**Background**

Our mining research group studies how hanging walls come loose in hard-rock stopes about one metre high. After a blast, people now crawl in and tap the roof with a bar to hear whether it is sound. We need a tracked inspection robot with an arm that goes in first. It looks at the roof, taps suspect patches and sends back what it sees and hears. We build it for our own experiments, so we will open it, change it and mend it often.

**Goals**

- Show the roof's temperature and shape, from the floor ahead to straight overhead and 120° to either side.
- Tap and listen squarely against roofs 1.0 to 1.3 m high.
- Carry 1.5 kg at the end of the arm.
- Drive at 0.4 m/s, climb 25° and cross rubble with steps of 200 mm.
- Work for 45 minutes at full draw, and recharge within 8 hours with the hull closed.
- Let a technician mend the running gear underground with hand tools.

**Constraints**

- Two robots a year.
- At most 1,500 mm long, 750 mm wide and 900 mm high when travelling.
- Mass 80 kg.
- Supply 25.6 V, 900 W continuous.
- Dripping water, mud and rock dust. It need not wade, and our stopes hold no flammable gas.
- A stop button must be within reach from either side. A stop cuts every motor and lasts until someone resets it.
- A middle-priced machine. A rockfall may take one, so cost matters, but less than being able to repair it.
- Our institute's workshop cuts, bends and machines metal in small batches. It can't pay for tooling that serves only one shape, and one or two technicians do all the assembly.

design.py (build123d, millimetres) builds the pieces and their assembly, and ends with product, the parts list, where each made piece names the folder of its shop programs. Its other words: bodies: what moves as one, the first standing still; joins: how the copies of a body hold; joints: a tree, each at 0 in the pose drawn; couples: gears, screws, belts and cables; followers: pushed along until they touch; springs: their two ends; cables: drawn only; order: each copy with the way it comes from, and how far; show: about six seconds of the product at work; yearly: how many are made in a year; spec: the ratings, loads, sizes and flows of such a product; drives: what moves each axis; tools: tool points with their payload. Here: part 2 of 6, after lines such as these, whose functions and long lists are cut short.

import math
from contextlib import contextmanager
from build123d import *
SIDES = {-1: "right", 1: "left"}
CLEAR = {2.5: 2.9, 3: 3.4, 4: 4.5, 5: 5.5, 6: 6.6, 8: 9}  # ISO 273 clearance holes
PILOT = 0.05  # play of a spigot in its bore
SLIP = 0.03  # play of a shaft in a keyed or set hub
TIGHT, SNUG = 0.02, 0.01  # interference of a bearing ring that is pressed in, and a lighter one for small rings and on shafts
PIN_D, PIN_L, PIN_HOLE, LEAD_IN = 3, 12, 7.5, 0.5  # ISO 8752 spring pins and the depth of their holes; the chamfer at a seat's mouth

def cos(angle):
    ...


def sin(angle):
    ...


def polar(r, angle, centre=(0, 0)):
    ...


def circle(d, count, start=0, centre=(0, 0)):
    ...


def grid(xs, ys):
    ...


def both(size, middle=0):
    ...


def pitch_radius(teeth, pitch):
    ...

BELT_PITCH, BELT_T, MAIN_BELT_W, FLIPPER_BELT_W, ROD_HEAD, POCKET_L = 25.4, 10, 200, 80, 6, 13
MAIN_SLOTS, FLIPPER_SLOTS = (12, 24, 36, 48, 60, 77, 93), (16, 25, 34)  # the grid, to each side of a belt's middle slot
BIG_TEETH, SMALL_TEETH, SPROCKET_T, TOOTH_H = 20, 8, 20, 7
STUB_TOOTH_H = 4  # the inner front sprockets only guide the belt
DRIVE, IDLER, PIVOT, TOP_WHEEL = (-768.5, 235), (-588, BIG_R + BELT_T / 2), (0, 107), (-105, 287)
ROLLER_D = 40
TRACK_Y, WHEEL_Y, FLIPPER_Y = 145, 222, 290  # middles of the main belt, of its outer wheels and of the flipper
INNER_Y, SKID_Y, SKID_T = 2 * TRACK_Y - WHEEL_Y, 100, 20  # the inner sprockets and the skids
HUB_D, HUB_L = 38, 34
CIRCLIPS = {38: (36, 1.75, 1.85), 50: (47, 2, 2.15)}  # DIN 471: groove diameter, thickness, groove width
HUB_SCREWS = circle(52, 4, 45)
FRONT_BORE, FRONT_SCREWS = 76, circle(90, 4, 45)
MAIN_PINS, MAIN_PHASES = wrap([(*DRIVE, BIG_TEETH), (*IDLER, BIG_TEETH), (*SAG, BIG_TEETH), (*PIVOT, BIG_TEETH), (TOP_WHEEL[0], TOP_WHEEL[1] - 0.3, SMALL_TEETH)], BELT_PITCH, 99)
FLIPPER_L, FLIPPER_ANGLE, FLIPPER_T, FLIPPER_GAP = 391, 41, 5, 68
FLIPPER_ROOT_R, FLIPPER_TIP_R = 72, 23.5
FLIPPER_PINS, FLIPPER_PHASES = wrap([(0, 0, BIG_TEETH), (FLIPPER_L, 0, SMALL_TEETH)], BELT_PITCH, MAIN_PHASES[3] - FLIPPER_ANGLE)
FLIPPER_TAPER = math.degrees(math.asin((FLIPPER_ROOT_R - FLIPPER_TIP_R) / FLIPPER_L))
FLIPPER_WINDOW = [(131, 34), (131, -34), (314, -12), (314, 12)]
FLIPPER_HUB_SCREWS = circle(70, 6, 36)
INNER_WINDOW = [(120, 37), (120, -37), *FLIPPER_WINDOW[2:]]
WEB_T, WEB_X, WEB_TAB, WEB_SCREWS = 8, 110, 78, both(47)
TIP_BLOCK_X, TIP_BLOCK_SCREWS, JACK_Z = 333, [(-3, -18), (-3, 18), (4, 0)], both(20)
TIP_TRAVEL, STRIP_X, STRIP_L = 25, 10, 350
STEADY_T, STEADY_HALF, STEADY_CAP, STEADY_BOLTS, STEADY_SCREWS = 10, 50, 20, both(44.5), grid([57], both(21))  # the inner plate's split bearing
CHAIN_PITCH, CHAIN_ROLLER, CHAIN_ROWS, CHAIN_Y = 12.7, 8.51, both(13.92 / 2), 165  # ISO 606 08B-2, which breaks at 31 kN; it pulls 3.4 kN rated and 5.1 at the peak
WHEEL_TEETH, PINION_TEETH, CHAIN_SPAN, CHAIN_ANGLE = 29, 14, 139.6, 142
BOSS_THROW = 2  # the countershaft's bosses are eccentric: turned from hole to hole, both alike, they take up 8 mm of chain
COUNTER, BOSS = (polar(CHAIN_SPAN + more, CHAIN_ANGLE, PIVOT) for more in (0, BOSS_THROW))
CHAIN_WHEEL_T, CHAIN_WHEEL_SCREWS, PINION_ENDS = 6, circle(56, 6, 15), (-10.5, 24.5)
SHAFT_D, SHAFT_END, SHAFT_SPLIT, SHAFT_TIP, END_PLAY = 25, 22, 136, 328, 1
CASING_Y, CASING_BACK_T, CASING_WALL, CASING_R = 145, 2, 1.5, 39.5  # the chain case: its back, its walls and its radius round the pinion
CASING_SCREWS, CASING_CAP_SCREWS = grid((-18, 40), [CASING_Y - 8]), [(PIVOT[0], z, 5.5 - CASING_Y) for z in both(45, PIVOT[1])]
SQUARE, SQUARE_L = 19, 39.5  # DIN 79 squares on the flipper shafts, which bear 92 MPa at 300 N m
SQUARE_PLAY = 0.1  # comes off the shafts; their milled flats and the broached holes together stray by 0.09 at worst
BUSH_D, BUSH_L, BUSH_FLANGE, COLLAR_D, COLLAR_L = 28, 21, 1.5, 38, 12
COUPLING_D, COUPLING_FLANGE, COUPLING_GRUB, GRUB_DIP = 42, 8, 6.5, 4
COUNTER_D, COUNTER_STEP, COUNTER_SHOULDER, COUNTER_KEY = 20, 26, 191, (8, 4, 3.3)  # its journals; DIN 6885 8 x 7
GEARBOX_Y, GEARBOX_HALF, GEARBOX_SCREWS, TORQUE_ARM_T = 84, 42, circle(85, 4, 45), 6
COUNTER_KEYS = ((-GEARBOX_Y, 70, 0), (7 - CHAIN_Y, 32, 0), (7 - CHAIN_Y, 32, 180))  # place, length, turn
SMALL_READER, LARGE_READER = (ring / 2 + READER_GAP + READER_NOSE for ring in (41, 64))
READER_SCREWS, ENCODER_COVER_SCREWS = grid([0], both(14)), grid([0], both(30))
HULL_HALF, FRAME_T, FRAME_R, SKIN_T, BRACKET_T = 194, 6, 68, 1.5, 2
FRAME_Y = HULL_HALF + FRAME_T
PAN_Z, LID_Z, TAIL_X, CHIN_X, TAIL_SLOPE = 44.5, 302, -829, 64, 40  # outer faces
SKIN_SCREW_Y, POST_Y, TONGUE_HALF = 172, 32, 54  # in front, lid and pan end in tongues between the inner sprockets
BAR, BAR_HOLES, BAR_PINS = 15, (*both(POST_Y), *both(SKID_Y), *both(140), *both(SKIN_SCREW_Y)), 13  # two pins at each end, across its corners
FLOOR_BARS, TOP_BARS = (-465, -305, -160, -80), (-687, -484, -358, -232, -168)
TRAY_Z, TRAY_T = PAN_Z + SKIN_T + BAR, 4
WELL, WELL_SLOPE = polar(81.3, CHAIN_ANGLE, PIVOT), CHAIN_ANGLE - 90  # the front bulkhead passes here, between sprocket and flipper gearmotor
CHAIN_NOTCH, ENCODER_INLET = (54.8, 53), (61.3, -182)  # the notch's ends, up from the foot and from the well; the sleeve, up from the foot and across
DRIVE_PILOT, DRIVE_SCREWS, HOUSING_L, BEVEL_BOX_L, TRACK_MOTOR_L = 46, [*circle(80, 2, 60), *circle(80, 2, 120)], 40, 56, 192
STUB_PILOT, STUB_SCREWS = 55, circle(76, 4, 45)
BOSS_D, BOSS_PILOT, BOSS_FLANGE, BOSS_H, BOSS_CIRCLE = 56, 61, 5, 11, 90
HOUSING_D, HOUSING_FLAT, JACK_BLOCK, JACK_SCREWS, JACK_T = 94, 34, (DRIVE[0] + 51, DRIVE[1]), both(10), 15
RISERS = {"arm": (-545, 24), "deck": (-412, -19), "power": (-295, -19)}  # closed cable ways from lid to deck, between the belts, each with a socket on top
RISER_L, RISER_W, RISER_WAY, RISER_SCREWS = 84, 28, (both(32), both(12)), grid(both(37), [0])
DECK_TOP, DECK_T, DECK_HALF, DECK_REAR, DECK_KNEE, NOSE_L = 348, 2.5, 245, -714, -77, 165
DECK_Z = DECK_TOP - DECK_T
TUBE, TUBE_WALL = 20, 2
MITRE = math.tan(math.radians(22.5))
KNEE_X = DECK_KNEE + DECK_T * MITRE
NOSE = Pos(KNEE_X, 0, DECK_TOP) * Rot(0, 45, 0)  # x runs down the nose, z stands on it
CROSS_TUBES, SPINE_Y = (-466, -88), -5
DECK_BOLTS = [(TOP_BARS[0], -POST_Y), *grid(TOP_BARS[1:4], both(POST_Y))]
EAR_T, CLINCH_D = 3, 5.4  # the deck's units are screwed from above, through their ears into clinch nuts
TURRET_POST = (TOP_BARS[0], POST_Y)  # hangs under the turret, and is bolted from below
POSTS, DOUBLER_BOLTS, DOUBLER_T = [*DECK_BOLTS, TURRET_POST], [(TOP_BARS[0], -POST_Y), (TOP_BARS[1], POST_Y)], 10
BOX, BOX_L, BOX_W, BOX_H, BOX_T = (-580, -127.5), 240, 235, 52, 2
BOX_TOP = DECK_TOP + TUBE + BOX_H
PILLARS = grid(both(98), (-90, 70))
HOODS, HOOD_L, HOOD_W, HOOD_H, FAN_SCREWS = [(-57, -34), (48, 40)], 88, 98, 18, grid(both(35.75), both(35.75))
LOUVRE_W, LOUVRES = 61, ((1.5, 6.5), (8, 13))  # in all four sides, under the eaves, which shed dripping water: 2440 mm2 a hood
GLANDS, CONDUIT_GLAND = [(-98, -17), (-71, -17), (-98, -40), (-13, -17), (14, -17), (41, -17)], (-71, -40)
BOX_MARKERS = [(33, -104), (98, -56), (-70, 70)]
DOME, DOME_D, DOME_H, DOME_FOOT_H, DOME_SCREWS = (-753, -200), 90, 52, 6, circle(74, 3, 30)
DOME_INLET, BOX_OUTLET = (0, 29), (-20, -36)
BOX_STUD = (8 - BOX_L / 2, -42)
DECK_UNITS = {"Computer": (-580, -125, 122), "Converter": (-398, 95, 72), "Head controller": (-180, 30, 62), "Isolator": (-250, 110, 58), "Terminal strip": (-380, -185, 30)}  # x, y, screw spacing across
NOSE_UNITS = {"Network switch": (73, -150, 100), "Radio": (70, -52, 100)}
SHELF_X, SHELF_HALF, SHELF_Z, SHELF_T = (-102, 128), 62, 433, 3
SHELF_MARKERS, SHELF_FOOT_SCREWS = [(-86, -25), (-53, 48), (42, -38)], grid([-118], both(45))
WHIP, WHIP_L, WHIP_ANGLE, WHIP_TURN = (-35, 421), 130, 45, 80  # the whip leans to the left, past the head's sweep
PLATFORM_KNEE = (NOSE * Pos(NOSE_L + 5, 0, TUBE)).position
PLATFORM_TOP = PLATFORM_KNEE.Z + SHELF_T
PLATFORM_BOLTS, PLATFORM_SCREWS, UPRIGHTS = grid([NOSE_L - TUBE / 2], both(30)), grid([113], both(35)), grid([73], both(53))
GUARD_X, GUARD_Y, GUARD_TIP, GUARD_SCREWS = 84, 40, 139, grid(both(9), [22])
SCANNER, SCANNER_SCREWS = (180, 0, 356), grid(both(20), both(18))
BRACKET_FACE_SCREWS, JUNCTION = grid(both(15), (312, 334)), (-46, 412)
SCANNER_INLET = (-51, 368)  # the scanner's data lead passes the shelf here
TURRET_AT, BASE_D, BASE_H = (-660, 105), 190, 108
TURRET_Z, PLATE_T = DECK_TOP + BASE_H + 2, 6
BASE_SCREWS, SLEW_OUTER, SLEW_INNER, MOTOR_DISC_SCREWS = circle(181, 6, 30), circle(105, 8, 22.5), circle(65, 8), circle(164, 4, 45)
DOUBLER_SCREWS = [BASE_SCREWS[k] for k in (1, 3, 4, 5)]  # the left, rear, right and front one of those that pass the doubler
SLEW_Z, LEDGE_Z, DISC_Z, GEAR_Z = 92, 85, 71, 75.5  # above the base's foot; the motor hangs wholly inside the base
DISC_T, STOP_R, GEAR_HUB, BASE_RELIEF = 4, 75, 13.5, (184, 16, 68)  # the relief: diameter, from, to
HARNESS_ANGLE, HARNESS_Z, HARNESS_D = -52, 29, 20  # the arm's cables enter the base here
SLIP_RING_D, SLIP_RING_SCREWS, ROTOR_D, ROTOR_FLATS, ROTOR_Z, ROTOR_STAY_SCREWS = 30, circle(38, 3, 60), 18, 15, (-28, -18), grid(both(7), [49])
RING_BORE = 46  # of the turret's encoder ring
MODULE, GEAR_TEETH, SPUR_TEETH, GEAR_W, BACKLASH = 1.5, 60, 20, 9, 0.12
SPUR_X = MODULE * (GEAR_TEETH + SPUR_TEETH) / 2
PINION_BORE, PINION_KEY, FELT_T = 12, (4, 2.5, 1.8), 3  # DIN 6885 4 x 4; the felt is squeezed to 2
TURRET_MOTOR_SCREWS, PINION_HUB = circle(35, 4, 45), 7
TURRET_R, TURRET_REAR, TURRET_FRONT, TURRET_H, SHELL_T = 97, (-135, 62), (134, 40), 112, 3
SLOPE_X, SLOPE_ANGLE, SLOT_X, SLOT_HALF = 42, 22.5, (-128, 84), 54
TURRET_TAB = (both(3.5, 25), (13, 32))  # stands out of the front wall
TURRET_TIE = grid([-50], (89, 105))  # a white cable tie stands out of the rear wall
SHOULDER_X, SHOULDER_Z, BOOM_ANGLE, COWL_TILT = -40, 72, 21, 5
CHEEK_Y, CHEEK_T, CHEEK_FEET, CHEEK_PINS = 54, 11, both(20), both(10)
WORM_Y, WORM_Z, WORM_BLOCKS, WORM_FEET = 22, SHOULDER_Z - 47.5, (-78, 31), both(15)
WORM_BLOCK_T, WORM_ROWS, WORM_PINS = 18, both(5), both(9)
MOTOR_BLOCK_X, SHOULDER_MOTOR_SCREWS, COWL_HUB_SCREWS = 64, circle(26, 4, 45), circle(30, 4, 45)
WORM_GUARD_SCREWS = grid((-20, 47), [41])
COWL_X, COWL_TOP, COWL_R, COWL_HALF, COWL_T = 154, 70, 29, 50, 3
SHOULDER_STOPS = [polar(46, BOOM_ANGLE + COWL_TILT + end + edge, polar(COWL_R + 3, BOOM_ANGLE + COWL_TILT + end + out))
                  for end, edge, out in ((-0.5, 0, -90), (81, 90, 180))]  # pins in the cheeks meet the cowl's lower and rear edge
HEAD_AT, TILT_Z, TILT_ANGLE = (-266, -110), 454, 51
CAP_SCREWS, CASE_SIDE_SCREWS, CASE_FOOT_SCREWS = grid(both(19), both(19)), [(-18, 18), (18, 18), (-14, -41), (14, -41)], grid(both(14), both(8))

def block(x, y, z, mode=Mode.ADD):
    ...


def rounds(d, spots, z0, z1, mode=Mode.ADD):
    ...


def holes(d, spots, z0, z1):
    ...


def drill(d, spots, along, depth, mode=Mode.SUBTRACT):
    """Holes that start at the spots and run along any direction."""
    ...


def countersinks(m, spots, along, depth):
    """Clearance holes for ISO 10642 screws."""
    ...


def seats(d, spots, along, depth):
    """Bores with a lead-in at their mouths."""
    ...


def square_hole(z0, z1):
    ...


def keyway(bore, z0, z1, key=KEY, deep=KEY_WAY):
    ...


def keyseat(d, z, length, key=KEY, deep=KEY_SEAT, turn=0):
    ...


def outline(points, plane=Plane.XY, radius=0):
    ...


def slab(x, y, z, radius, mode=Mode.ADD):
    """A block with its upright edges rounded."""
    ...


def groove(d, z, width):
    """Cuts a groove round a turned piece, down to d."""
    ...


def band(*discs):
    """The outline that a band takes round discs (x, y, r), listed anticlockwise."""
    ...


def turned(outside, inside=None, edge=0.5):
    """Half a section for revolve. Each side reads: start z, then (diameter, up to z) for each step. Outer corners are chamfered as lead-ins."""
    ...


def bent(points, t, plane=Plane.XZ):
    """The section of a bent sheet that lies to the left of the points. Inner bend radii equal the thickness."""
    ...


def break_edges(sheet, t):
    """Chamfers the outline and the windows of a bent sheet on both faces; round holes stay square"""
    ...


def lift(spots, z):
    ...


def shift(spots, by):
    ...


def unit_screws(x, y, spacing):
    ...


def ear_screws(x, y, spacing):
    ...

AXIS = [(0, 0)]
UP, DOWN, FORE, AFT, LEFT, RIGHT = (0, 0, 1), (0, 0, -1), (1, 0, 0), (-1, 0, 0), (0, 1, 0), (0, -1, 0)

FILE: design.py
# ---- Tracks
def belt_sprocket(teeth, high=TOOTH_H):
    """The outline of a sprocket whose teeth stand in the middle of the belt's modules."""
    root = math.hypot(pitch_radius(teeth, BELT_PITCH) * cos(180 / teeth) - BELT_T / 2, POCKET_L / 2) - 0.12
    with BuildSketch() as shape:
        Circle(root)
        with PolarLocations(root, teeth):
            Polygon((-3, -5.4), (high - 1, -2.4), (high - 1, 2.4), (-3, 5.4), align=None)
        fillet([v for v in shape.vertices() if math.hypot(v.X, v.Y) < root + 0.1], 3.2)
    return shape.sketch


def make_windowed_sprocket():
    with BuildPart() as sprocket:
        extrude(belt_sprocket(BIG_TEETH), amount=SPROCKET_T / 2, both=True)
        with BuildSketch() as windows:
            Circle(64)
            Circle(27, mode=Mode.SUBTRACT)
            for spoke in both(45):
                Rectangle(140, 21, rotation=spoke, mode=Mode.SUBTRACT)
            fillet(windows.vertices(), 6)
        extrude(amount=SPROCKET_T / 2, both=True, mode=Mode.SUBTRACT)
        holes(HUB_D, AXIS, *both(SPROCKET_T / 2))
        holes(5, HUB_SCREWS, -SPROCKET_T / 2, 6)
    return sprocket.part


def make_front_sprocket():
    with BuildPart() as sprocket:
        extrude(belt_sprocket(BIG_TEETH), amount=SPROCKET_T / 2, both=True)
        holes(FRONT_BORE, AXIS, *both(SPROCKET_T / 2))
        holes(CLEAR[6], FRONT_SCREWS, *both(SPROCKET_T / 2))
        holes(26, [spot for start in (-22.5, 22.5) for spot in circle(110, 4, start)], *both(SPROCKET_T / 2))
        holes(11, circle(124, 8), *both(SPROCKET_T / 2))
    return sprocket.part


def make_inner_sprocket():  # runs on the flipper shaft, on a bush
    with BuildPart() as sprocket:
        extrude(belt_sprocket(BIG_TEETH, STUB_TOOTH_H), amount=SPROCKET_T / 2, both=True)
        holes(BUSH_D, AXIS, *both(SPROCKET_T / 2))
        holes(38, circle(92, 6), *both(SPROCKET_T / 2))
        holes(13, circle(124, 6, 30), *both(SPROCKET_T / 2))
    return sprocket.part


def make_shaft_collar():
    with BuildPart() as collar:
        revolve(turned((0, (COLLAR_D, COLLAR_L)), (0, (SHAFT_D + SLIP, COLLAR_L))), Axis.Z)
        drill(5, [(0, COLLAR_D / 2, COLLAR_L / 2)], RIGHT, 9)
    return collar.part


def make_small_sprocket():
    with BuildPart() as sprocket:
        extrude(belt_sprocket(SMALL_TEETH), amount=SPROCKET_T / 2, both=True)
        holes(HUB_D, AXIS, *both(SPROCKET_T / 2))
    return sprocket.part


def wheel_seats(tight=TIGHT):
    """The bore for two 6001 bearings, with a shoulder between them."""
    return -HUB_L / 2, (28 - tight, 8 - HUB_L / 2), (24, HUB_L / 2 - 8), (28 - tight, HUB_L / 2)


def make_bearing_spacer():  # lets the cap clamp both inner rings
    with BuildPart() as spacer:
        revolve(turned((8 - HUB_L / 2, (16, HUB_L / 2 - 8)), (8 - HUB_L / 2, (12.1, HUB_L / 2 - 8))), Axis.Z)
    return spacer.part


def make_road_roller():
    with BuildPart() as roller:
        revolve(turned((-HUB_L / 2, (ROLLER_D, HUB_L / 2)), wheel_seats(0.08)), Axis.Z)
    return roller.part


def make_small_hub():
    with BuildPart() as hub:
        revolve(turned((-HUB_L / 2, (HUB_D + 3, -SPROCKET_T / 2), (HUB_D + 0.1, HUB_L / 2)), wheel_seats()), Axis.Z)
        groove(CIRCLIPS[HUB_D][0], SPROCKET_T / 2, CIRCLIPS[HUB_D][2])  # a circlip keeps the sprocket on when it is warm
    return hub.part


def make_idler_hub():
    back = -SPROCKET_T / 2
    with BuildPart() as hub:
        revolve(turned((-HUB_L / 2, (HUB_D, back - 4), (64, back), (HUB_D - PILOT, HUB_L / 2)), wheel_seats()), Axis.Z)
        holes(CLEAR[5], HUB_SCREWS, back - 4, back)
    return hub.part


def make_drive_hub():
    back = -SPROCKET_T / 2
    with BuildPart() as hub:
        revolve(turned((back - 4, (64, back), (HUB_D - PILOT, HUB_L / 2)), (back - 4, (20, HUB_L / 2))), Axis.Z)
        keyway(20, back - 4, HUB_L / 2)
        holes(CLEAR[5], HUB_SCREWS, back - 4, back)
    return hub.part


def make_wheel_axle():  # z = 0 on the side frame's outer face; a screw in its end holds it while the nut is run up
    collar = WHEEL_Y - HUB_L / 2 - FRAME_Y
    end = collar + HUB_L - 0.5
    with BuildPart() as axle:
        revolve(turned((-23, (10, 0), (22, collar - 1), (16, collar), (12 - SLIP, end))), Axis.Z)
        holes(6, AXIS, end - 17, end)
    return axle.part


def make_axle_cap():  # its raised face bears on a bearing's inner ring only
    with BuildPart() as cap:
        revolve(turned((0, (16, 0.5), (24, 3)), (0, (CLEAR[6], 3))), Axis.Z)
    return cap.part


def make_jack_block():
    with BuildPart() as jack:
        block(both(JACK_T / 2), both(16), (0, JACK_T))
        holes(CLEAR[5], grid([0], JACK_SCREWS), 0, JACK_T)
        drill(6, [(JACK_T / 2, 0, JACK_T / 2)], AFT, JACK_T)
    return jack.part


def make_drive_housing():  # z = 0 on the side frame's inner face; seats for two 6205 bearings, a 25 x 40 seal and the gearhead
    with BuildPart() as housing:
        revolve(turned((-HOUSING_L, (HOUSING_D, 0), (DRIVE_PILOT, FRAME_T)), (-HOUSING_L, (64, -34), (52 - TIGHT, -3), (40, FRAME_T))), Axis.Z)
        block((HOUSING_FLAT, HOUSING_D), both(HOUSING_D / 2), (-HOUSING_L, 0), Mode.SUBTRACT)  # the jack screw's head bears here
        holes(CLEAR[6], DRIVE_SCREWS, -HOUSING_L, 0)
        holes(11, [spot for start in (-40, -20, 0, 20, 40, 80, 100) for spot in circle(78, 2, start) if spot[0] < HOUSING_FLAT - 11], -HOUSING_L, 0)
    return housing.part


OUTER_HUB_Z, INNER_HUB_Z, QUILL_Z = WHEEL_Y - HULL_HALF, INNER_Y - HULL_HALF, -HOUSING_L - BEVEL_BOX_L / 2
MOTOR_Y = HULL_HALF + QUILL_Z
DRIVE_KEYS = {"outer": (20, OUTER_HUB_Z + 0.5, 25), "quill": (SHAFT_END, QUILL_Z, 32), "inner": (20, INNER_HUB_Z - 0.5, 25)}  # shaft, place, length


def make_drive_shaft():  # z = 0 on the side frame's inner face; carries a sprocket at each end
    back, front = SPROCKET_T / 2 + 4, HUB_L / 2 - 1
    with BuildPart() as shaft:
        revolve(turned((INNER_HUB_Z - front, (20 - SLIP, INNER_HUB_Z + back), (SHAFT_END - SLIP, 2.2 - HOUSING_L), (30, -33), (25 + SNUG, OUTER_HUB_Z - back), (20 - SLIP, OUTER_HUB_Z + front))), Axis.Z)
        holes(6, AXIS, OUTER_HUB_Z + front - 17, OUTER_HUB_Z + front)
        holes(6, AXIS, INNER_HUB_Z - front, INNER_HUB_Z - front + 17)
        for key in DRIVE_KEYS.values():
            keyseat(*key)
    return shaft.part


def links(pins):
    return [Pos((p[0] + q[0]) / 2, (p[1] + q[1]) / 2) * Rot(0, 0, math.degrees(math.atan2(q[1] - p[1], q[0] - p[0]))) for p, q in zip(pins, pins[1:] + pins[:1])]


def modular_belt(pins, width, slots, lanes):
    """Flush-grid modules as one closed band, with pockets for the teeth in each lane."""
    end, half = BELT_PITCH / 2, BELT_T / 2
    with BuildPart() as gaps:
        with Locations(*[(0, y) for y in (0, *slots, *(-y for y in slots))]):
            Box(POCKET_L, 6, BELT_T + 2)
        with Locations(*[(0, lane, half) for lane in lanes]):
            Box(POCKET_L, SPROCKET_T + 1.2, 2 * TOOTH_H)
    with BuildPart() as belt:
        with BuildSketch():
            Polygon(*[(link * Pos(x, y)).position for link in links(pins) for x, y in ((-end + 1, -half), (end - 1, -half), (end, 1.2 - half))], align=None)
            Polygon(*[(link * Pos(x, half)).position for link in links(pins) for x in both(end - 2.3)], align=None, mode=Mode.SUBTRACT)
        extrude(amount=width / 2, both=True)
        add(hinge_rods(pins, width), mode=Mode.SUBTRACT)
        with Locations(*[link * Rot(-90, 0, 0) for link in links(pins)]):
            add(gaps.part, mode=Mode.SUBTRACT)
    return belt.part


def hinge_rods(pins, width):
    """The heads of the hinge rods, at both edges of the belt."""
    with BuildPart() as rods:
        for side in SIDES:
            rounds(ROD_HEAD, pins, side * (width / 2 - 3), side * width / 2)
    return rods.part


def make_main_belt():
    return modular_belt(MAIN_PINS, MAIN_BELT_W, MAIN_SLOTS, both(WHEEL_Y - TRACK_Y))


def make_main_belt_rods():
    return hinge_rods(MAIN_PINS, MAIN_BELT_W)


def make_flipper_belt():
    return modular_belt(FLIPPER_PINS, FLIPPER_BELT_W, FLIPPER_SLOTS, [0])


def make_flipper_belt_rods():
    return hinge_rods(FLIPPER_PINS, FLIPPER_BELT_W)


# ---- Flippers
STUB_BEARINGS, STUB_BACK, STUB_BUSH, STUB_END = (16, 81), -8, -6, 95  # from the side frame's inner face
SHAFT_SHOULDER = HULL_HALF + STUB_END + BUSH_FLANGE + END_PLAY / 2  # the hubs seat here, clear of the bushes' flanges
HUB_FACES, HUB_FLANGE, HUB_WAIST = (WHEEL_Y + SPROCKET_T / 2 - HULL_HALF, FLIPPER_Y - SPROCKET_T / 2 - HULL_HALF), 8, 72


def make_front_stub():
    with BuildPart() as stub:
        revolve(turned((STUB_BACK, (90, 0), (STUB_PILOT - PILOT, STUB_BEARINGS[0]), (50 - SLIP, STUB_END)),
                       (STUB_BACK, (44, STUB_BUSH), (BUSH_D, STUB_BUSH + BUSH_L), (27, STUB_END - BUSH_L), (BUSH_D, STUB_END))), Axis.Z)
        groove(CIRCLIPS[50][0], STUB_BEARINGS[1] + 7, CIRCLIPS[50][2])
        holes(6, STUB_SCREWS, STUB_BACK, 0)
        holes(3, [*shift(READER_SCREWS, (-SMALL_READER, 0)), *ENCODER_COVER_SCREWS], STUB_BACK, 0)
    return stub.part


def make_encoder_cover():  # shuts the flipper encoder in against the right stub; z = 0 on the stub's back
    plan = lambda wall: band((0, 0, 23 + wall), (-SMALL_READER - 7, 16.5, 2 + wall), (-SMALL_READER - 7, -16.5, 2 + wall))
    with BuildPart() as cover:
        extrude(plan(2), amount=13)
        slab(both(5), both(35), (0, 3), 4)
        extrude(plan(0), amount=11.5, mode=Mode.SUBTRACT)
        rounds(30, AXIS, 11.5, 22)  # a long, close gap round the shaft, packed with grease
        holes(SHAFT_D + 0.6, AXIS, 0, 22)
        holes(CLEAR[3], ENCODER_COVER_SCREWS, 0, 3)
        drill(4.2, [(-SMALL_READER, 0, 4)], AFT, 12)
    return cover.part


def make_stub_spacer():  # between the inner rings
    start, end = STUB_BEARINGS[0] + 7, STUB_BEARINGS[1]
    with BuildPart() as spacer:
        revolve(turned((start, (53.5, end)), (start, (50.2, end)), 0.3), Axis.Z)
    return spacer.part


def make_double_hub():  # carries the main and the flipper sprocket
    start, (inner, outer) = STUB_BEARINGS[0], HUB_FACES
    with BuildPart() as hub:
        revolve(turned((start, (FRONT_BORE - PILOT, inner), (104, outer), (FRONT_BORE - PILOT, outer + SPROCKET_T)),
                       (start, (65 - TIGHT, start + 7), (61, STUB_BEARINGS[1]), (65 - TIGHT, STUB_BEARINGS[1] + 7), (67, outer + SPROCKET_T))), Axis.Z)
        groove(HUB_WAIST, inner + HUB_FLANGE, outer - inner - 2 * HUB_FLANGE)
        holes(6, FRONT_SCREWS, inner, outer)
        holes(9, [spot for start in (-27, -9, 9, 27) for spot in circle(90, 4, start)], inner, outer)
    return hub.part


def flipper_shaft(inner):
    """z is the distance from the robot's middle; inner is where the end in the coupling lies."""
    flat = (SQUARE - SQUARE_PLAY) / 2
    with BuildPart() as shaft:
        revolve(turned((inner, (SHAFT_D, SHAFT_TIP))), Axis.Z)
        for ends in ((inner, inner + SQUARE_L), (SHAFT_SHOULDER, SHAFT_TIP)):
            with PolarLocations(0, 4):
                block((flat, SHAFT_D), both(SHAFT_D / 2), ends, Mode.SUBTRACT)
        holes(8, AXIS, SHAFT_TIP - 23, SHAFT_TIP)
        drill(5.2, [(flat, 0, inner - 0.5 + COUPLING_GRUB)], AFT, GRUB_DIP + 1.3)  # the coupling's screw seats in this hole's point
    return shaft.part


def make_long_flipper_shaft():
    return flipper_shaft(0.5 - SHAFT_SPLIT)


def make_short_flipper_shaft():
    return flipper_shaft(0.5 + SHAFT_SPLIT)


def make_shaft_coupling():  # z is the distance from the robot's middle; a chain wheel lies on each side of its flange
    (start, end), flange = both(SQUARE_L + 0.5, SHAFT_SPLIT), both(COUPLING_FLANGE / 2, CHAIN_Y)
    with BuildPart() as coupling:
        revolve(turned((start, (COUPLING_D - PILOT, flange[0]), (68, flange[1]), (COUPLING_D - PILOT, end))), Axis.Z)
        square_hole(start, end)
        holes(6, [(x, side * y) for x, y in CHAIN_WHEEL_SCREWS for side in SIDES], *flange)
        drill(5, [(COUPLING_D / 2, 0, z) for z in both(COUPLING_GRUB, SHAFT_SPLIT)], AFT, COUPLING_D / 2)
    return coupling.part


def chain_sprocket(teeth):
    """The outline of an ISO 606 sprocket with a gap on its x axis."""
    r, seat = pitch_radius(teeth, CHAIN_PITCH), 0.505 * CHAIN_ROLLER + 0.08
    with BuildSketch() as shape:
        Circle(r + 2.6)
        with PolarLocations(r, teeth):
            Circle(seat, mode=Mode.SUBTRACT)
            Polygon(polar(seat, -118), polar(12, -28, polar(seat, -118)), polar(12, 28, polar(seat, 118)), polar(seat, 118), align=None, mode=Mode.SUBTRACT)
    return shape.sketch


def make_chain_wheel():  # one for each row of the chain
    with BuildPart() as wheel:
        extrude(chain_sprocket(WHEEL_TEETH), amount=CHAIN_WHEEL_T)
        holes(COUPLING_D, AXIS, 0, CHAIN_WHEEL_T)
        holes(CLEAR[6], CHAIN_WHEEL_SCREWS, 0, CHAIN_WHEEL_T)
        holes(16, circle(83, 12), 0, CHAIN_WHEEL_T)
    return wheel.part


COUNTER_ENDS = (1 - HULL_HALF - BOSS_H, HULL_HALF + BOSS_H - 0.2)


def make_countershaft():  # z runs to the right. The left cap clamps its bearing to the shoulder; the right cap seats on the shaft's end, 0.3 clear of its bearing
    left, right = COUNTER_ENDS
    with BuildPart() as shaft:
        revolve(turned((left, (COUNTER_D - SNUG, -COUNTER_SHOULDER), (SHAFT_D, -COUNTER_STEP), (COUNTER_D - SNUG, right))), Axis.Z)
        for z, length, turn in COUNTER_KEYS:
            keyseat(SHAFT_D, z, length, *COUNTER_KEY[:2], turn)
        holes(6, AXIS, right - 17, right)
        holes(6, AXIS, left, left + 17)
    return shaft.part


def make_pinion_spacer():
    long = COUNTER_SHOULDER - CHAIN_Y + PINION_ENDS[0] - 0.2
    with BuildPart() as spacer:
        revolve(turned((0, (28.5, long)), (0, (SHAFT_D + 0.1, long)), 0.3), Axis.Z)
    return spacer.part


def make_bearing_boss():  # z = 0 on the side frame's inner face; the seat of its 6204 bearing lies off the pilot's axis
    seat, floor = [(BOSS_THROW, 0)], COUNTER_SHOULDER - HULL_HALF
    with BuildPart() as boss:
        rounds(BOSS_CIRCLE + 10, AXIS, -BOSS_FLANGE, 0)
        rounds(BOSS_PILOT - PILOT, AXIS, 0, FRAME_T)
        rounds(BOSS_D, seat, FRAME_T, BOSS_H)
        holes(41, seat, -BOSS_FLANGE, floor)
        seats(47 - TIGHT, lift(seat, BOSS_H), DOWN, BOSS_H - floor)
        holes(CLEAR[5], circle(BOSS_CIRCLE, 12), -BOSS_FLANGE, 0)
    return boss.part


def make_torque_arm():  # the gearmotor rides on the countershaft, and this fork straddles a floor bar; drawn in the robot's x and z
    bar, foot = FLOOR_BARS[2], TRAY_Z - 12
    with BuildPart() as arm:
        extrude(band((bar - 15, foot + 3, 3), (bar + 15, foot + 3, 3), (*COUNTER, 51)), amount=TORQUE_ARM_T)
        block(both(BAR / 2 + 0.2, bar), (foot, TRAY_Z + 3), (0, TORQUE_ARM_T), Mode.SUBTRACT)
        holes(CLEAR[8], shift(GEARBOX_SCREWS, COUNTER), 0, TORQUE_ARM_T)
        holes(64, [COUNTER], 0, TORQUE_ARM_T)
        extrude(band((bar + 12, 88, 15), (bar + 24, 122, 23)), amount=TORQUE_ARM_T, mode=Mode.SUBTRACT)
    return arm.part


# The chain case has three pieces, drawn in the robot's x and z. Only its flat back goes in ahead of the chain.
# The cap draws off forward and bares half the chain wheel, where the chain is oiled and its link is opened
CASING_RIM, CASING_FLOOR = 0.2 - HULL_HALF, -CASING_Y - CASING_BACK_T
CASING_FLANK = math.degrees(math.acos((FRAME_R - CASING_R) / (CHAIN_SPAN + BOSS_THROW)))
CASING_EARS = [polar(CASING_R + 4.5, CHAIN_ANGLE, BOSS),
             *(polar(along, CHAIN_ANGLE + side * (CASING_FLANK - 90), polar(FRAME_R + 4.5, CHAIN_ANGLE + side * CASING_FLANK, PIVOT)) for side, along in zip(SIDES, (54, 25)))]


def chain_case(inset, z0, z1, mode=Mode.ADD):
    extrude(Plane.XY.offset(z0) * band((*PIVOT, FRAME_R - inset), (*BOSS, CASING_R - inset)), amount=z1 - z0, dir=UP, mode=mode)


def case_cut(x0, x1):
    block((x0, x1), (0, LID_Z), (CASING_RIM, -CASING_Y), Mode.SUBTRACT)


def make_chain_guard_back():
    with BuildPart() as back:
        chain_case(0, CASING_FLOOR, -CASING_Y)
        case_cut(PIVOT[0], PIVOT[0] + 2 * FRAME_R)
        rounds(11, CASING_EARS, CASING_FLOOR, 5 - CASING_Y)
        with Locations(Pos(WELL) * Rot(0, 0, WELL_SLOPE)):  # a flange, which lies on the front bulkhead
            block((-26, CHAIN_NOTCH[1] - 1), (-4, 0), (-CASING_Y, 14 - CASING_Y))
        drill(CLEAR[4], [(*polar(along, WELL_SLOPE, WELL), -y) for along, y in CASING_SCREWS], polar(-1, CHAIN_ANGLE), 4)
        for x, y, z in CASING_CAP_SCREWS:
            block((x - 10, x), both(4, y), (-CASING_Y, z + 4))
        drill(2.3, CASING_CAP_SCREWS, AFT, 10)
        holes(2.3, CASING_EARS, CASING_FLOOR, 5 - CASING_Y)
        holes(COUPLING_D + 1, [PIVOT], CASING_FLOOR, -CASING_Y)
        holes(42 + 2 * BOSS_THROW, [BOSS], CASING_FLOOR, -CASING_Y)
    return back.part


def make_chain_guard():
    with BuildPart() as guard:
        chain_case(0, CASING_RIM, CASING_FLOOR)
        rounds(11, CASING_EARS, CASING_FLOOR - EAR_T, CASING_FLOOR)
        chain_case(CASING_WALL, CASING_RIM, CASING_FLOOR, Mode.SUBTRACT)
        case_cut(PIVOT[0] - 0.2, PIVOT[0] + 2 * FRAME_R)
        holes(BOSS_CIRCLE + 10.6, [BOSS], CASING_RIM, CASING_RIM + BOSS_FLANGE)
        holes(CLEAR[3], CASING_EARS, CASING_FLOOR - EAR_T, CASING_FLOOR)
    return guard.part

def make_chain_guard_cap():
    with BuildPart() as lap:  # covers the seam
        chain_case(-CASING_WALL - 0.3, CASING_RIM, -CASING_Y)
        block((PIVOT[0] - 4, PIVOT[0] + 4), (0, LID_Z), (CASING_RIM, -CASING_Y), Mode.INTERSECT)
        with BuildPart(mode=Mode.SUBTRACT):
            chain_case(-0.3, CASING_RIM, -CASING_Y)
            case_cut(PIVOT[0], PIVOT[0] + 2 * FRAME_R)
    with BuildPart() as cap:
        chain_case(0, CASING_RIM, -CASING_Y)
        case_cut(BOSS[0] - 2 * CASING_R, PIVOT[0])
        add(lap.part)
        chain_case(CASING_WALL, CASING_RIM, CASING_FLOOR, Mode.SUBTRACT)
        holes(COUPLING_D + 1, [PIVOT], CASING_FLOOR, -CASING_Y)
        for x, y, z in CASING_CAP_SCREWS:
            block((x, x + EAR_T), both(4, y), (-CASING_Y, z + 4))
        drill(CLEAR[3], CASING_CAP_SCREWS, FORE, EAR_T)
    return cap.part


FLIPPER_FACE = FLIPPER_Y + FLIPPER_GAP / 2
STRIP_EDGES = [Rot(flip, 0, 0) * Rot(0, 0, -FLIPPER_TAPER) * Pos(STRIP_X, FLIPPER_ROOT_R) for flip in (0, 180)]


def make_flipper_hub():  # z = 0 on the outer plate's inner face
    start = SHAFT_SHOULDER - FLIPPER_FACE
    with BuildPart() as hub:
        revolve(turned((start, (42, -9), (86, 0), (34 - PILOT, FLIPPER_T))), Axis.Z)
        square_hole(start, FLIPPER_T)
        holes(6, FLIPPER_HUB_SCREWS, -9, 0)
        holes(15, circle(64, 6, 6), -9, 0)
    return hub.part


def make_flipper_cap():
    with BuildPart() as cap:
        revolve(turned((0, (34, 6))), Axis.Z)
        countersinks(8, lift(AXIS, 6), DOWN, 6)
    return cap.part


def flipper_plate(window):
    with BuildPart() as plate:
        extrude(band((0, 0, FLIPPER_ROOT_R), (FLIPPER_L, 0, FLIPPER_TIP_R)), amount=FLIPPER_T)
        with Locations(*[edge * Pos(x, 0, FLIPPER_T / 2 * side) for side, edge in zip((1, -1), STRIP_EDGES) for x in (-4.5, STRIP_L + 4.5)]):
            Box(6, 4, FLIPPER_T)  # lugs, which hold the edge strips lengthwise
        extrude(outline(window, radius=3), amount=FLIPPER_T, mode=Mode.SUBTRACT)
        block(both(WEB_T / 2 + 0.1, WEB_X), both(WEB_TAB / 2 + 0.1), (0, FLIPPER_T), Mode.SUBTRACT)
        with BuildSketch():
            with Locations((FLIPPER_L, 0)):
                SlotCenterToCenter(TIP_TRAVEL, CLEAR[6])  # tensions the belt
        extrude(amount=FLIPPER_T, mode=Mode.SUBTRACT)
        holes(CLEAR[5], shift(TIP_BLOCK_SCREWS, (TIP_BLOCK_X, 0)), 0, FLIPPER_T)
        countersinks(4, lift(grid([WEB_X], WEB_SCREWS), FLIPPER_T), DOWN, FLIPPER_T)
    return plate.part


def make_outer_flipper_plate():
    with BuildPart() as plate:
        add(flipper_plate(FLIPPER_WINDOW))
        holes(34, AXIS, 0, FLIPPER_T)
        holes(CLEAR[6], FLIPPER_HUB_SCREWS, 0, FLIPPER_T)
    return plate.part


def make_inner_flipper_plate():
    with BuildPart() as plate:
        add(flipper_plate(INNER_WINDOW))
        holes(108, AXIS, 0, FLIPPER_T)  # a fork, which slides over the double hub
        block((-FLIPPER_ROOT_R, 0), both(54), (0, FLIPPER_T), Mode.SUBTRACT)
        block((-FLIPPER_ROOT_R, -25), both(FLIPPER_ROOT_R), (0, FLIPPER_T), Mode.SUBTRACT)
        holes(5, STEADY_SCREWS, 0, FLIPPER_T)
    return plate.part


def make_flipper_bearing():  # screwed to the inner plate; runs on the double hub's waist, so that both plates carry a side load
    half = STEADY_HALF
    with BuildPart() as bearing_:
        extrude(outline([(0, -half), (32, -half), (66, -26), (66, 26), (32, half), (0, half)]), amount=STEADY_T)
        holes(HUB_WAIST + 0.6, AXIS, 0, STEADY_T)
        holes(CLEAR[5], STEADY_SCREWS, 0, STEADY_T)
        drill(4, [(0, y, STEADY_T / 2) for y in STEADY_BOLTS], FORE, 18)
    return bearing_.part


def make_flipper_bearing_cap():
    with BuildPart() as cap:
        rounds(88, AXIS, 0, STEADY_T)
        block((0, STEADY_HALF), both(STEADY_HALF), (0, STEADY_T), Mode.SUBTRACT)
        block((-STEADY_CAP, 0), both(STEADY_HALF), (0, STEADY_T))
        holes(HUB_WAIST + 0.6, AXIS, 0, STEADY_T)
        drill(CLEAR[4], [(0, y, STEADY_T / 2) for y in STEADY_BOLTS], AFT, STEADY_CAP)
    return cap.part


def make_flipper_web():
    half = FLIPPER_GAP / 2
    with BuildPart() as web:
        block(both(half), both(WEB_SCREWS[1] + 6), both(WEB_T / 2))
        block(both(half + FLIPPER_T), both(WEB_TAB / 2), both(WEB_T / 2))  # tabs, which show in the plates
        for side in SIDES:
            drill(4, [(side * half, y, 0) for y in WEB_SCREWS], (-side, 0, 0), 11)
        holes(34, grid([0], both(22)), *both(WEB_T / 2))  # lightening holes
    return web.part


def make_tip_block():
    half = FLIPPER_GAP / 2
    with BuildPart() as tip:
        Box(22, 50, FLIPPER_GAP)
        for side in SIDES:
            holes(5, TIP_BLOCK_SCREWS, side * (half - 8), side * half)
        drill(25, [(11, 0, 0)], AFT, 22)
        drill(5, [(11, 0, z) for z in JACK_Z], AFT, 22)
    return tip.part


def make_tip_axle():
    half = FLIPPER_GAP / 2
    with BuildPart() as axle:
        revolve(turned((-half, (12, half))), Axis.Z)
        holes(6, AXIS, half - 15, half)
        holes(6, AXIS, -half, 15 - half)
    return axle.part


def make_tip_spacer():
    long = (FLIPPER_GAP - HUB_L) / 2
    with BuildPart() as spacer:
        revolve(turned((0, (17, long)), (0, (12.1, long))), Axis.Z)
    return spacer.part


# ---- Deck
def make_deck_plate():
    nose_spots = [spot for unit in NOSE_UNITS.values() for spot in unit_screws(*unit)]
    with BuildPart() as deck:
        extrude(bent([(DECK_REAR, DECK_Z), (DECK_KNEE, DECK_Z), polar(NOSE_L - DECK_T * MITRE, -45, (DECK_KNEE, DECK_Z))], DECK_T), amount=DECK_HALF, both=True)
        rounds(BASE_D + 10, [TURRET_AT], DECK_Z, DECK_TOP)
        holes(CLEAR[6], DECK_BOLTS, DECK_Z, DECK_TOP)
        holes(CLEAR[5], shift(BASE_SCREWS, TURRET_AT), DECK_Z, DECK_TOP)
        holes(CLINCH_D, [spot for unit in DECK_UNITS.values() for spot in ear_screws(*unit)], DECK_Z, DECK_TOP)
        holes(CLEAR[4], [*shift(PILLARS, BOX), *shift(CASE_SIDE_SCREWS, HEAD_AT), *SHELF_FOOT_SCREWS], DECK_Z, DECK_TOP)
        for x, y in RISERS.values():
            slab(both(RISER_L / 2 + 1, x), both(RISER_W / 2 + 1, y), (DECK_Z, DECK_TOP), 11, Mode.SUBTRACT)
        for d, spots in ((CLEAR[4], nose_spots), (CLEAR[5], PLATFORM_BOLTS)):
            drill(d, [(NOSE * Pos(spot)).position for spot in spots], (-1, 0, -1), DECK_T)
        break_edges(deck, DECK_T)
    return deck.part


def make_arm_doubler():  # lies under the deck, and takes the arm's moment from four of its base's screws straight to three posts
    left, rear, right, front = spots = shift(DOUBLER_SCREWS, TURRET_AT)
    elbow = (DOUBLER_BOLTS[1][0] - 6, POST_Y + 18)  # beside the arm's riser
    limbs = [((*DOUBLER_BOLTS[0], 11), (*right, 10), (*TURRET_POST, 18)), ((*TURRET_POST, 17), (*left, 8)), ((*rear, 8), (*front, 12)),
             ((*front, 13), (*elbow, 9)), ((*elbow, 10), (*DOUBLER_BOLTS[1], 10))]
    with BuildPart() as doubler:
        with BuildSketch():
            add([band(*discs) for discs in limbs])
            for grow in (8, -8):  # rounds the inside corners
                offset(amount=grow)
        extrude(amount=DOUBLER_T)
        holes(CLEAR[5], spots, 0, DOUBLER_T)
        holes(CLEAR[6], DOUBLER_BOLTS, 0, DOUBLER_T)
        holes(6, [TURRET_POST], 0, DOUBLER_T)
    return doubler.part


def frame_tube(length, start=0, end=0):
    """Square tube along x, lying on z = 0. start and end: how far its top reaches past its underside, for each mm of height."""
    with BuildPart() as tube:
        extrude(outline([(0, 0), (length, 0), (length + end * TUBE, TUBE), (-start * TUBE, TUBE)], Plane.XZ), amount=TUBE / 2, both=True)
        block((-TUBE, length + TUBE), both(TUBE / 2 - TUBE_WALL), (TUBE_WALL, TUBE - TUBE_WALL), Mode.SUBTRACT)
    return tube.part


CROSS_L = 2 * (DECK_HALF - TUBE)


def make_side_rail():
    return frame_tube(KNEE_X - DECK_REAR, 1, MITRE)


def make_nose_rail():
    return frame_tube(NOSE_L, MITRE)


def make_cross_tube():
    return frame_tube(CROSS_L)


def make_nose_tube():
    with BuildPart() as tube:
        add(frame_tube(CROSS_L))
        holes(CLEAR[5], [(CROSS_L / 2 + y, 0) for _, y in PLATFORM_BOLTS], 0, TUBE)
    return tube.part


def make_spine_tube():
    return frame_tube(CROSS_TUBES[0] - TUBE / 2 - DECK_REAR)


def make_rear_tube():
    return frame_tube(SPINE_Y - TUBE / 2 + DECK_HALF - TUBE)


def make_dome_bracket():
    with BuildPart() as bracket:
        extrude(band((0, 0, 42), (48, -41, 4), (48, 41, 4)), amount=DECK_T)
        holes(CLEAR[3], DOME_SCREWS, 0, DECK_T)
        holes(CLEAR[4], unit_screws(0, 0, 30), 0, DECK_T)
        holes(10, [DOME_INLET], 0, DECK_T)  # cable way
    return bracket.part


def make_dome_foot():
    with BuildPart() as foot:
        revolve(turned((0, (DOME_D - 6, DOME_FOOT_H)), (0, (DOME_D - 11, DOME_FOOT_H)), 0), Axis.Z)
        rounds(9, DOME_SCREWS, 0, DOME_FOOT_H)
        holes(CLEAR[3], DOME_SCREWS, 0, DOME_FOOT_H)
    return foot.part


def make_dome():
    with BuildPart() as dome:
        rounds(DOME_D, AXIS, 0, DOME_H)
        fillet(dome.edges().sort_by(Axis.Z)[-1], 12)
        fillet(dome.edges().sort_by(Axis.Z)[0], 2)
        with BuildPart(mode=Mode.SUBTRACT) as room:
            rounds(DOME_D - 6, AXIS, 2, DOME_H - 3)
            fillet(room.edges().sort_by(Axis.Z)[-1], 9)
        holes(DOME_D - 11, AXIS, 0, 2)
        rounds(12, DOME_SCREWS, 0, 12)
        holes(2.3, DOME_SCREWS, 0, 10)
    return dome.part


def make_deck_box():  # z = 0 on its top
    x, y, relief = BOX_L / 2, BOX_W / 2, 2 * BOX_T + 0.5
    with BuildPart() as box:
        extrude(bent([(x, -BOX_H), (x, 0), (-x, 0), (-x, -BOX_H)], BOX_T), amount=y - relief, both=True)
        extrude(bent([(y, -BOX_H), (y, 0), (-y, 0), (-y, -BOX_H)], BOX_T, Plane.YZ), amount=x - relief, both=True)
        for side in SIDES:  # the long walls run on to close the corners
            block(both(x - 0.5), (side * y, side * (y - BOX_T)), (-BOX_H, -relief - 2))
            block((side * x, side * (x - BOX_T)), both(y - BOX_T - 0.5), (-BOX_H, -relief - 2))
        holes(CLEAR[4], [*PILLARS, *(spot for hood in HOODS for spot in shift(FAN_SCREWS, hood))], -BOX_T, 0)
        holes(76, HOODS, -BOX_T, 0)
        holes(CLEAR[4], BOX_MARKERS, -BOX_T, 0)
        drill(16.2, [(x, u, v) for u, v in (*GLANDS, CONDUIT_GLAND)], AFT, BOX_T)  # M16 glands
        drill(10, [(-x, *BOX_OUTLET)], FORE, BOX_T)  # antenna lead
        drill(CLEAR[4], [(BOX_STUD[0], -y, BOX_STUD[1])], LEFT, BOX_T)  # bonding stud
    return box.part


def make_box_pillar():
    high = BOX_TOP - BOX_T - DECK_TOP
    with BuildPart() as pillar:
        rounds(10, AXIS, 0, high)
        holes(4, AXIS, 0, 11)
        holes(4, AXIS, high - 11, high)
    return pillar.part


def make_fan_hood():
    x, y = HOOD_L / 2, HOOD_W / 2
    with BuildPart() as hood:
        slab(both(x - 2), both(y - 2), (0, HOOD_H - 5), 3)
        slab(both(x), both(y), (HOOD_H - 5, HOOD_H), 4)
        chamfer(hood.edges().group_by(Axis.Z)[-1], 1)
        slab(both(x - 4), both(y - 4), (0, HOOD_H - 2.5), 2, Mode.SUBTRACT)
        with Locations(Pos(0, 0, HOOD_H) * Rot(0, 0, 42)):
            Box(96, 12, 3)  # diagonal rib
        for z in LOUVRES:
            block(both(x), both(LOUVRE_W / 2), z, Mode.SUBTRACT)
            block(both(LOUVRE_W / 2), both(y), z, Mode.SUBTRACT)
        rounds(10, FAN_SCREWS, 0, HOOD_H - 2)
        holes(3.1, FAN_SCREWS, 0, 13)
    return hood.part


def make_platform():
    knee, top = (PLATFORM_KNEE.X, PLATFORM_KNEE.Z), PLATFORM_TOP
    with BuildPart() as platform:
        extrude(bent([polar(27, 135, knee), knee, (SHELF_X[1] + 6, knee[1])], SHELF_T), amount=75, both=True)
        drill(CLEAR[5], [(NOSE * Pos(*spot, TUBE)).position for spot in PLATFORM_BOLTS], (1, 0, 1), SHELF_T)
        holes(CLEAR[4], [*PLATFORM_SCREWS, *UPRIGHTS], knee[1], top)
        holes(CLEAR[5], [(GUARD_X + x, side * y) for x, y in GUARD_SCREWS for side in SIDES], knee[1], top)
    return platform.part


def make_nose_guard():  # hangs under the platform between the belts; z = 0 on its foot
    tip, half = GUARD_TIP - PLATFORM_KNEE.Z, 18
    with BuildPart() as guard:
        extrude(bent([(GUARD_Y, tip), (GUARD_Y, 0), (12, 0)], SHELF_T, Plane.YZ), amount=half, both=True)
        for side in SIDES:
            extrude(outline([(side * 2, tip), (side * half, tip), (side * half, tip + 19)], Plane.XZ), amount=GUARD_Y, both=True, mode=Mode.SUBTRACT)
        with BuildSketch(Plane.XZ):
            with Locations((0, tip + 42)):
                SlotOverall(44, 23, rotation=90)
        extrude(amount=GUARD_Y, both=True, mode=Mode.SUBTRACT)
        holes(CLEAR[5], GUARD_SCREWS, -SHELF_T, 0)
    return guard.part


def make_shelf():
    (rear, front), foot, top = SHELF_X, PLATFORM_TOP + SHELF_T, SHELF_Z + SHELF_T
    with BuildPart() as shelf:
        extrude(bent([(rear - 26, DECK_TOP), (rear, DECK_TOP), (rear, SHELF_Z), (front, SHELF_Z), (front, foot), (front - 24, foot)], SHELF_T), amount=SHELF_HALF, both=True)
        block((rear - SHELF_T, rear), both(48), (DECK_TOP + 22, SHELF_Z - 19), Mode.SUBTRACT)  # cable way
        holes(CLEAR[4], SHELF_FOOT_SCREWS, DECK_TOP, DECK_TOP + SHELF_T)
        holes(CLEAR[4], UPRIGHTS, SHELF_Z, top)
        holes(CLEAR[4], SHELF_MARKERS, SHELF_Z, top)
        drill(CLEAR[6], [(rear, *WHIP)], AFT, SHELF_T)
        holes(CLEAR[4], PLATFORM_SCREWS, PLATFORM_TOP, foot)
        drill(CLEAR[4], [(front, y, z) for y, z in BRACKET_FACE_SCREWS], FORE, SHELF_T)
        drill(CLEAR[4], [(front, JUNCTION[0] - 8, z) for z in both(7, JUNCTION[1])], FORE, SHELF_T)
        drill(10, [(front, *SCANNER_INLET)], FORE, SHELF_T)
    return shelf.part


def make_shelf_upright():
    high = SHELF_Z - PLATFORM_TOP
    with BuildPart() as upright:
        block(both(7.5), both(7.5), (0, high))
        holes(4, AXIS, 0, 11)
        holes(4, AXIS, high - 11, high)
    return upright.part


def make_scanner_bracket():  # its origin is the middle of the scanner's foot
    t, back, half = SHELF_T, SHELF_X[1] + SHELF_T - SCANNER[0], 36
    with BuildPart() as bracket:
        extrude(bent([(42, 0), (back, 0), (back, -56)], t), amount=half - 2 * t - 1, both=True)
        extrude(bent([(half, -56), (half, 0), (-half, 0), (-half, -56)], t, Plane.YZ.offset(back + 2 * t + 1)), amount=42 - back - 2 * t - 1, dir=FORE)
        extrude(outline([(back + 16, -56), (42, -56), (42, -17)], Plane.XZ), amount=half, both=True, mode=Mode.SUBTRACT)
        extrude(outline([(back + 15, -17), (back + 15, -44), (14, -17)], Plane.XZ, 2), amount=half, both=True, mode=Mode.SUBTRACT)
        holes(CLEAR[3], SCANNER_SCREWS, -t, 0)
        drill(CLEAR[4], [(back, y, z - SCANNER[2]) for y, z in BRACKET_FACE_SCREWS], FORE, t)
    return bracket.part


# ---- Turret
def make_turret_base():
    wide, low, high = BASE_RELIEF
    with BuildPart() as base:
        revolve(turned((0, (BASE_D, BASE_H)), (0, (172, DISC_Z + DISC_T), (156, LEDGE_Z), (90, SLEW_Z), (120, SLEW_Z + 1), (176, BASE_H))), Axis.Z)
        holes(wide, AXIS, low, high)
        holes(5, BASE_SCREWS, 0, 12)
        holes(4, MOTOR_DISC_SCREWS, DISC_Z + DISC_T, DISC_Z + DISC_T + 11)
        holes(5, SLEW_OUTER, LEDGE_Z, SLEW_Z)
        holes(6, [(-STOP_R, 0)], LEDGE_Z, SLEW_Z + 1)
        holes(25, [(SPUR_X, 0)], LEDGE_Z, SLEW_Z + 1)  # room for the pinion's hub
        holes(16, [polar(69, side * angle) for side in SIDES for angle in (36, 54, 81, 99, 126, 144)], LEDGE_Z, SLEW_Z + 1)  # lightening holes, between the bearing's screws
        drill(HARNESS_D, [(*polar(BASE_D / 2, HARNESS_ANGLE), HARNESS_Z)], polar(-1, HARNESS_ANGLE), 6)
    return base.part


def make_felt_seal():
    with BuildPart() as felt:
        revolve(turned((0, (186, FELT_T)), (0, (177, FELT_T)), 0), Axis.Z)
    return felt.part


def spur(teeth, phase):
    """Involute teeth of 20 degrees; one stands at the angle phase."""
    r = MODULE * teeth / 2
    base, root = r * cos(20), r - 1.25 * MODULE
    involute = lambda radius: math.degrees(math.sqrt((radius / base) ** 2 - 1) - math.acos(base / radius))
    half = lambda radius: 90 / teeth - math.degrees(BACKLASH / 2 / r) + involute(r) - involute(radius)
    low = max(base, root + 0.4)
    radii = (low, r, r + MODULE)
    with BuildSketch() as shape:
        with BuildLine():
            for k in range(teeth):
                a, foot = phase + 360 * k / teeth, half(low) + math.degrees(0.3 / root)
                rise, fall = ([polar(radius, a + side * half(radius)) for radius in radii] for side in SIDES)
                Line(polar(root, a - foot), rise[0])
                ThreePointArc(*rise)
                ThreePointArc(rise[2], polar(radii[2], a), fall[2])
                ThreePointArc(*fall)
                Polyline(fall[0], polar(root, a + foot), polar(root, a + 360 / teeth - foot))
        make_face()
    return shape.sketch


def make_turret_gear():  # z = 0 under its teeth; the slip ring stands in its bore
    seat, bore = SLEW_Z - GEAR_Z, SLIP_RING_D + 0.2
    with BuildPart() as gear:
        revolve(turned((-GEAR_HUB, (RING_BORE - SLIP, DISC_Z - GEAR_Z), (RING_BORE + 3, 0), (75, seat), (55 - PILOT, seat + 6)), (-GEAR_HUB, (bore, seat + 6))), Axis.Z)
        extrude(spur(GEAR_TEETH, 180 / GEAR_TEETH), amount=GEAR_W)
        holes(bore, AXIS, 0, GEAR_W)
        holes(CLEAR[5], SLEW_INNER, 0, seat)
        holes(3, SLIP_RING_SCREWS, -GEAR_HUB, 8 - GEAR_HUB)
    return gear.part


def make_rotor_stay():  # hangs under the motor disc and holds the slip ring's rotor loosely by its flats; z = 0 on the slip ring's flange
    top, low, wall = DISC_Z - GEAR_Z + GEAR_HUB, ROTOR_Z[0] + 1, 40
    with BuildPart() as stay:
        extrude(Plane.XY.offset(low) * band((0, 0, 11), (10, wall + 2, 1), (-10, wall + 2, 1)), amount=3, dir=UP)
        rounds(28, AXIS, low, low + 8)
        block(both(10), (wall, wall + 3), (low, top))
        block(both(11), (wall, wall + 14), (top - 3, top))
        block(both(ROTOR_FLATS / 2 + 0.2), both(ROTOR_D / 2 + 0.2), (low, top), Mode.SUBTRACT)
        holes(CLEAR[3], ROTOR_STAY_SCREWS, top - 3, top)
    return stay.part


def make_turret_pinion():
    with BuildPart() as pinion:
        extrude(spur(SPUR_TEETH, 0), amount=GEAR_W)
        rounds(22, AXIS, GEAR_W, GEAR_W + PINION_HUB)
        holes(PINION_BORE, AXIS, 0, GEAR_W + PINION_HUB)
        keyway(PINION_BORE, 0, GEAR_W + PINION_HUB, *PINION_KEY[::2])
        drill(4, [(-11, 0, GEAR_W + PINION_HUB / 2)], FORE, 8)
    return pinion.part


def make_motor_disc():
    with BuildPart() as disc:
        rounds(171.7, AXIS, 0, DISC_T)
        holes(77, AXIS, 0, DISC_T)
        holes(25, [(SPUR_X, 0)], 0, DISC_T)
        holes(30, [polar(60, angle) for angle in (58, 130, 220, 260, 300)], 0, DISC_T)
        holes(CLEAR[4], MOTOR_DISC_SCREWS, 0, DISC_T)
        countersinks(4, lift(shift(TURRET_MOTOR_SCREWS, (SPUR_X, 0)), DISC_T), DOWN, DISC_T)
        holes(3, [*shift(READER_SCREWS, (-LARGE_READER, 0)), *ROTOR_STAY_SCREWS], 0, DISC_T)
    return disc.part


def make_turret_spigot():  # z = 0 under the turret plate
    with BuildPart() as spigot:
        revolve(turned((-9, (55 - PILOT, -3), (76, 0), (44 - PILOT, 5)), (-9, (38, 5))), Axis.Z)
        holes(CLEAR[5], SLEW_INNER, -3, 0)
    return spigot.part


def turret_plan(inset):
    corner = 8
    (rear, wide), (front, narrow) = TURRET_REAR, TURRET_FRONT
    rear, wide, front, narrow, r = rear + corner, wide - corner + 2, front - corner, narrow - corner + 3, corner - inset
    return band((rear, -wide, r), (0, 0, TURRET_R - inset), (front, -narrow, r), (front, narrow, r), (0, 0, TURRET_R - inset), (rear, wide, r))


def shell_screws(side):
    """Places on the turret's skirt with z pointing outward."""
    flank, z = 106, PLATE_T / 2
    spots = [(polar(48, flank + 90, polar(TURRET_R, flank)), flank), (polar(TURRET_R, 84), 84), ((TURRET_FRONT[0], 22), 0)]
    return [Plane((x, side * y, z), z_dir=(cos(a), side * sin(a), 0)).location for (x, y), a in spots]


WORM_BLOCK_ROWS = [x + row for x in WORM_BLOCKS for row in WORM_ROWS]
PLATE_PINS = [*grid(WORM_BLOCKS, [WORM_Y + y for y in WORM_PINS]), *grid([SHOULDER_X + x for x in CHEEK_PINS], both(CHEEK_Y + CHEEK_T / 2))]  # they set the worm's mesh


def make_turret_plate():
    with BuildPart() as plate:
        extrude(turret_plan(SHELL_T + 0.1), amount=PLATE_T)
        holes(44, AXIS, 0, PLATE_T)
        holes(5, SLEW_INNER, 0, PLATE_T)
        holes(6, [(STOP_R, 0)], 0, PLATE_T)
        holes(3, WORM_GUARD_SCREWS, 0, PLATE_T)
        countersinks(5, lift(grid([SHOULDER_X + x for x in CHEEK_FEET], both(CHEEK_Y + CHEEK_T / 2)), 0), UP, PLATE_T)
        countersinks(4, lift(grid((*WORM_BLOCK_ROWS, MOTOR_BLOCK_X), [WORM_Y + y for y in WORM_FEET]), 0), UP, PLATE_T)
        holes(PIN_D, PLATE_PINS, 0, PLATE_T)
        for place in (*shell_screws(-1), *shell_screws(1)):
            drill(3, [place.position], -Plane(place).z_dir, 13)
    return plate.part


def turret_body(inset):
    with BuildPart() as body:
        extrude(turret_plan(inset), amount=TURRET_H - inset)
        with Locations(Pos(SLOPE_X, 0, TURRET_H) * Rot(0, SLOPE_ANGLE, 0) * Pos(0, 0, 50 - inset)):
            Box(300, 300, 100, mode=Mode.SUBTRACT)
        if not inset:
            fillet(body.edges().sort_by_distance((SLOPE_X, 0, TURRET_H))[0], 20)
            high = [edge for edge in body.edges() if min(corner.Z for corner in edge.vertices()) > TURRET_H / 2]
            fillet([edge for edge in high if abs(edge.center().Y) > 1 or abs(edge.center().X) > TURRET_R], 2)
    return body.part


def turret_shell(side):
    with BuildPart() as shell:
        add(turret_body(0))
        add(turret_body(SHELL_T), mode=Mode.SUBTRACT)
        slab(SLOT_X, both(SLOT_HALF), (TURRET_H - 30, TURRET_H), 4, Mode.SUBTRACT)
        block(both(200), (side * 0.1, -side * 200), (0, TURRET_H), Mode.SUBTRACT)  # two halves, so that they pass the boom
        for place in shell_screws(side):
            drill(CLEAR[3], [(place * Pos(0, 0, 1)).position], -Plane(place).z_dir, SHELL_T + 2)
    return shell.part


def make_left_turret_shell():
    with BuildPart() as shell:
        add(turret_shell(1))
        block((TURRET_FRONT[0] - 1, TURRET_FRONT[0] + 2), *TURRET_TAB)
    return shell.part


def make_right_turret_shell():
    with BuildPart() as shell:
        add(turret_shell(-1))
        drill(CLEAR[3], [(TURRET_REAR[0], y, z) for y, z in TURRET_TIE], FORE, SHELL_T)
    return shell.part


# ---- Shoulder
def make_shoulder_cheek():  # the right one; its origin is on the shoulder axis; seat for a 6002 bearing
    foot = PLATE_T - SHOULDER_Z
    with BuildPart() as cheek:
        extrude(band((-26, foot + 2, 2), (26, foot + 2, 2), (*SHOULDER_STOPS[0], 7), (0, 0, 23), (*SHOULDER_STOPS[1], 7)), amount=CHEEK_T)
        holes(26, [(0, 0), (32, -21)], 0, CHEEK_T)
        seats(32 - TIGHT, lift(AXIS, 0), UP, 9)
        holes(18, [(0, -SMALL_READER)], 0, CHEEK_T)
        holes(6, SHOULDER_STOPS, 0, CHEEK_T)
        holes(3, [(y, -SMALL_READER) for _, y in READER_SCREWS], 0, CHEEK_T)
        drill(5, [(x, foot, CHEEK_T / 2) for x in CHEEK_FEET], LEFT, 14)
        seats(PIN_D, [(x, foot, CHEEK_T / 2) for x in CHEEK_PINS], LEFT, PIN_HOLE)
    return cheek.part


def make_left_shoulder_cheek():
    with BuildPart() as cheek:
        mirror(make_shoulder_cheek(), Plane.YZ)
    return cheek.part


def make_shoulder_shaft():  # z = 0 in the boom's middle plane
    with BuildPart() as shaft:
        revolve(turned((-CHEEK_Y - CHEEK_T, (15, CHEEK_Y + CHEEK_T + 9))), Axis.Z)
        block((7, 8), both(5), both(4, 40), Mode.SUBTRACT)
    return shaft.part


def make_cowl_hub():
    inner = COWL_HALF - COWL_T
    with BuildPart() as hub:
        revolve(turned((33, (40, inner), (20 - PILOT, CHEEK_Y - 0.1)), (33, (15, CHEEK_Y - 0.1))), Axis.Z)
        holes(5, COWL_HUB_SCREWS, 33, inner)
        drill(5, [(20, 0, 40)], AFT, 16)
    return hub.part


def worm_block(t, rows=(0,)):
    foot = PLATE_T - WORM_Z
    with BuildPart() as part:
        extrude(outline([(-20, foot), (20, foot), (20, 11), (14, 17), (-14, 17), (-20, 11)]), amount=t / 2, both=True)
        drill(4, [(x, foot, z) for x, z in grid(WORM_FEET, rows)], LEFT, 9)
    return part.part
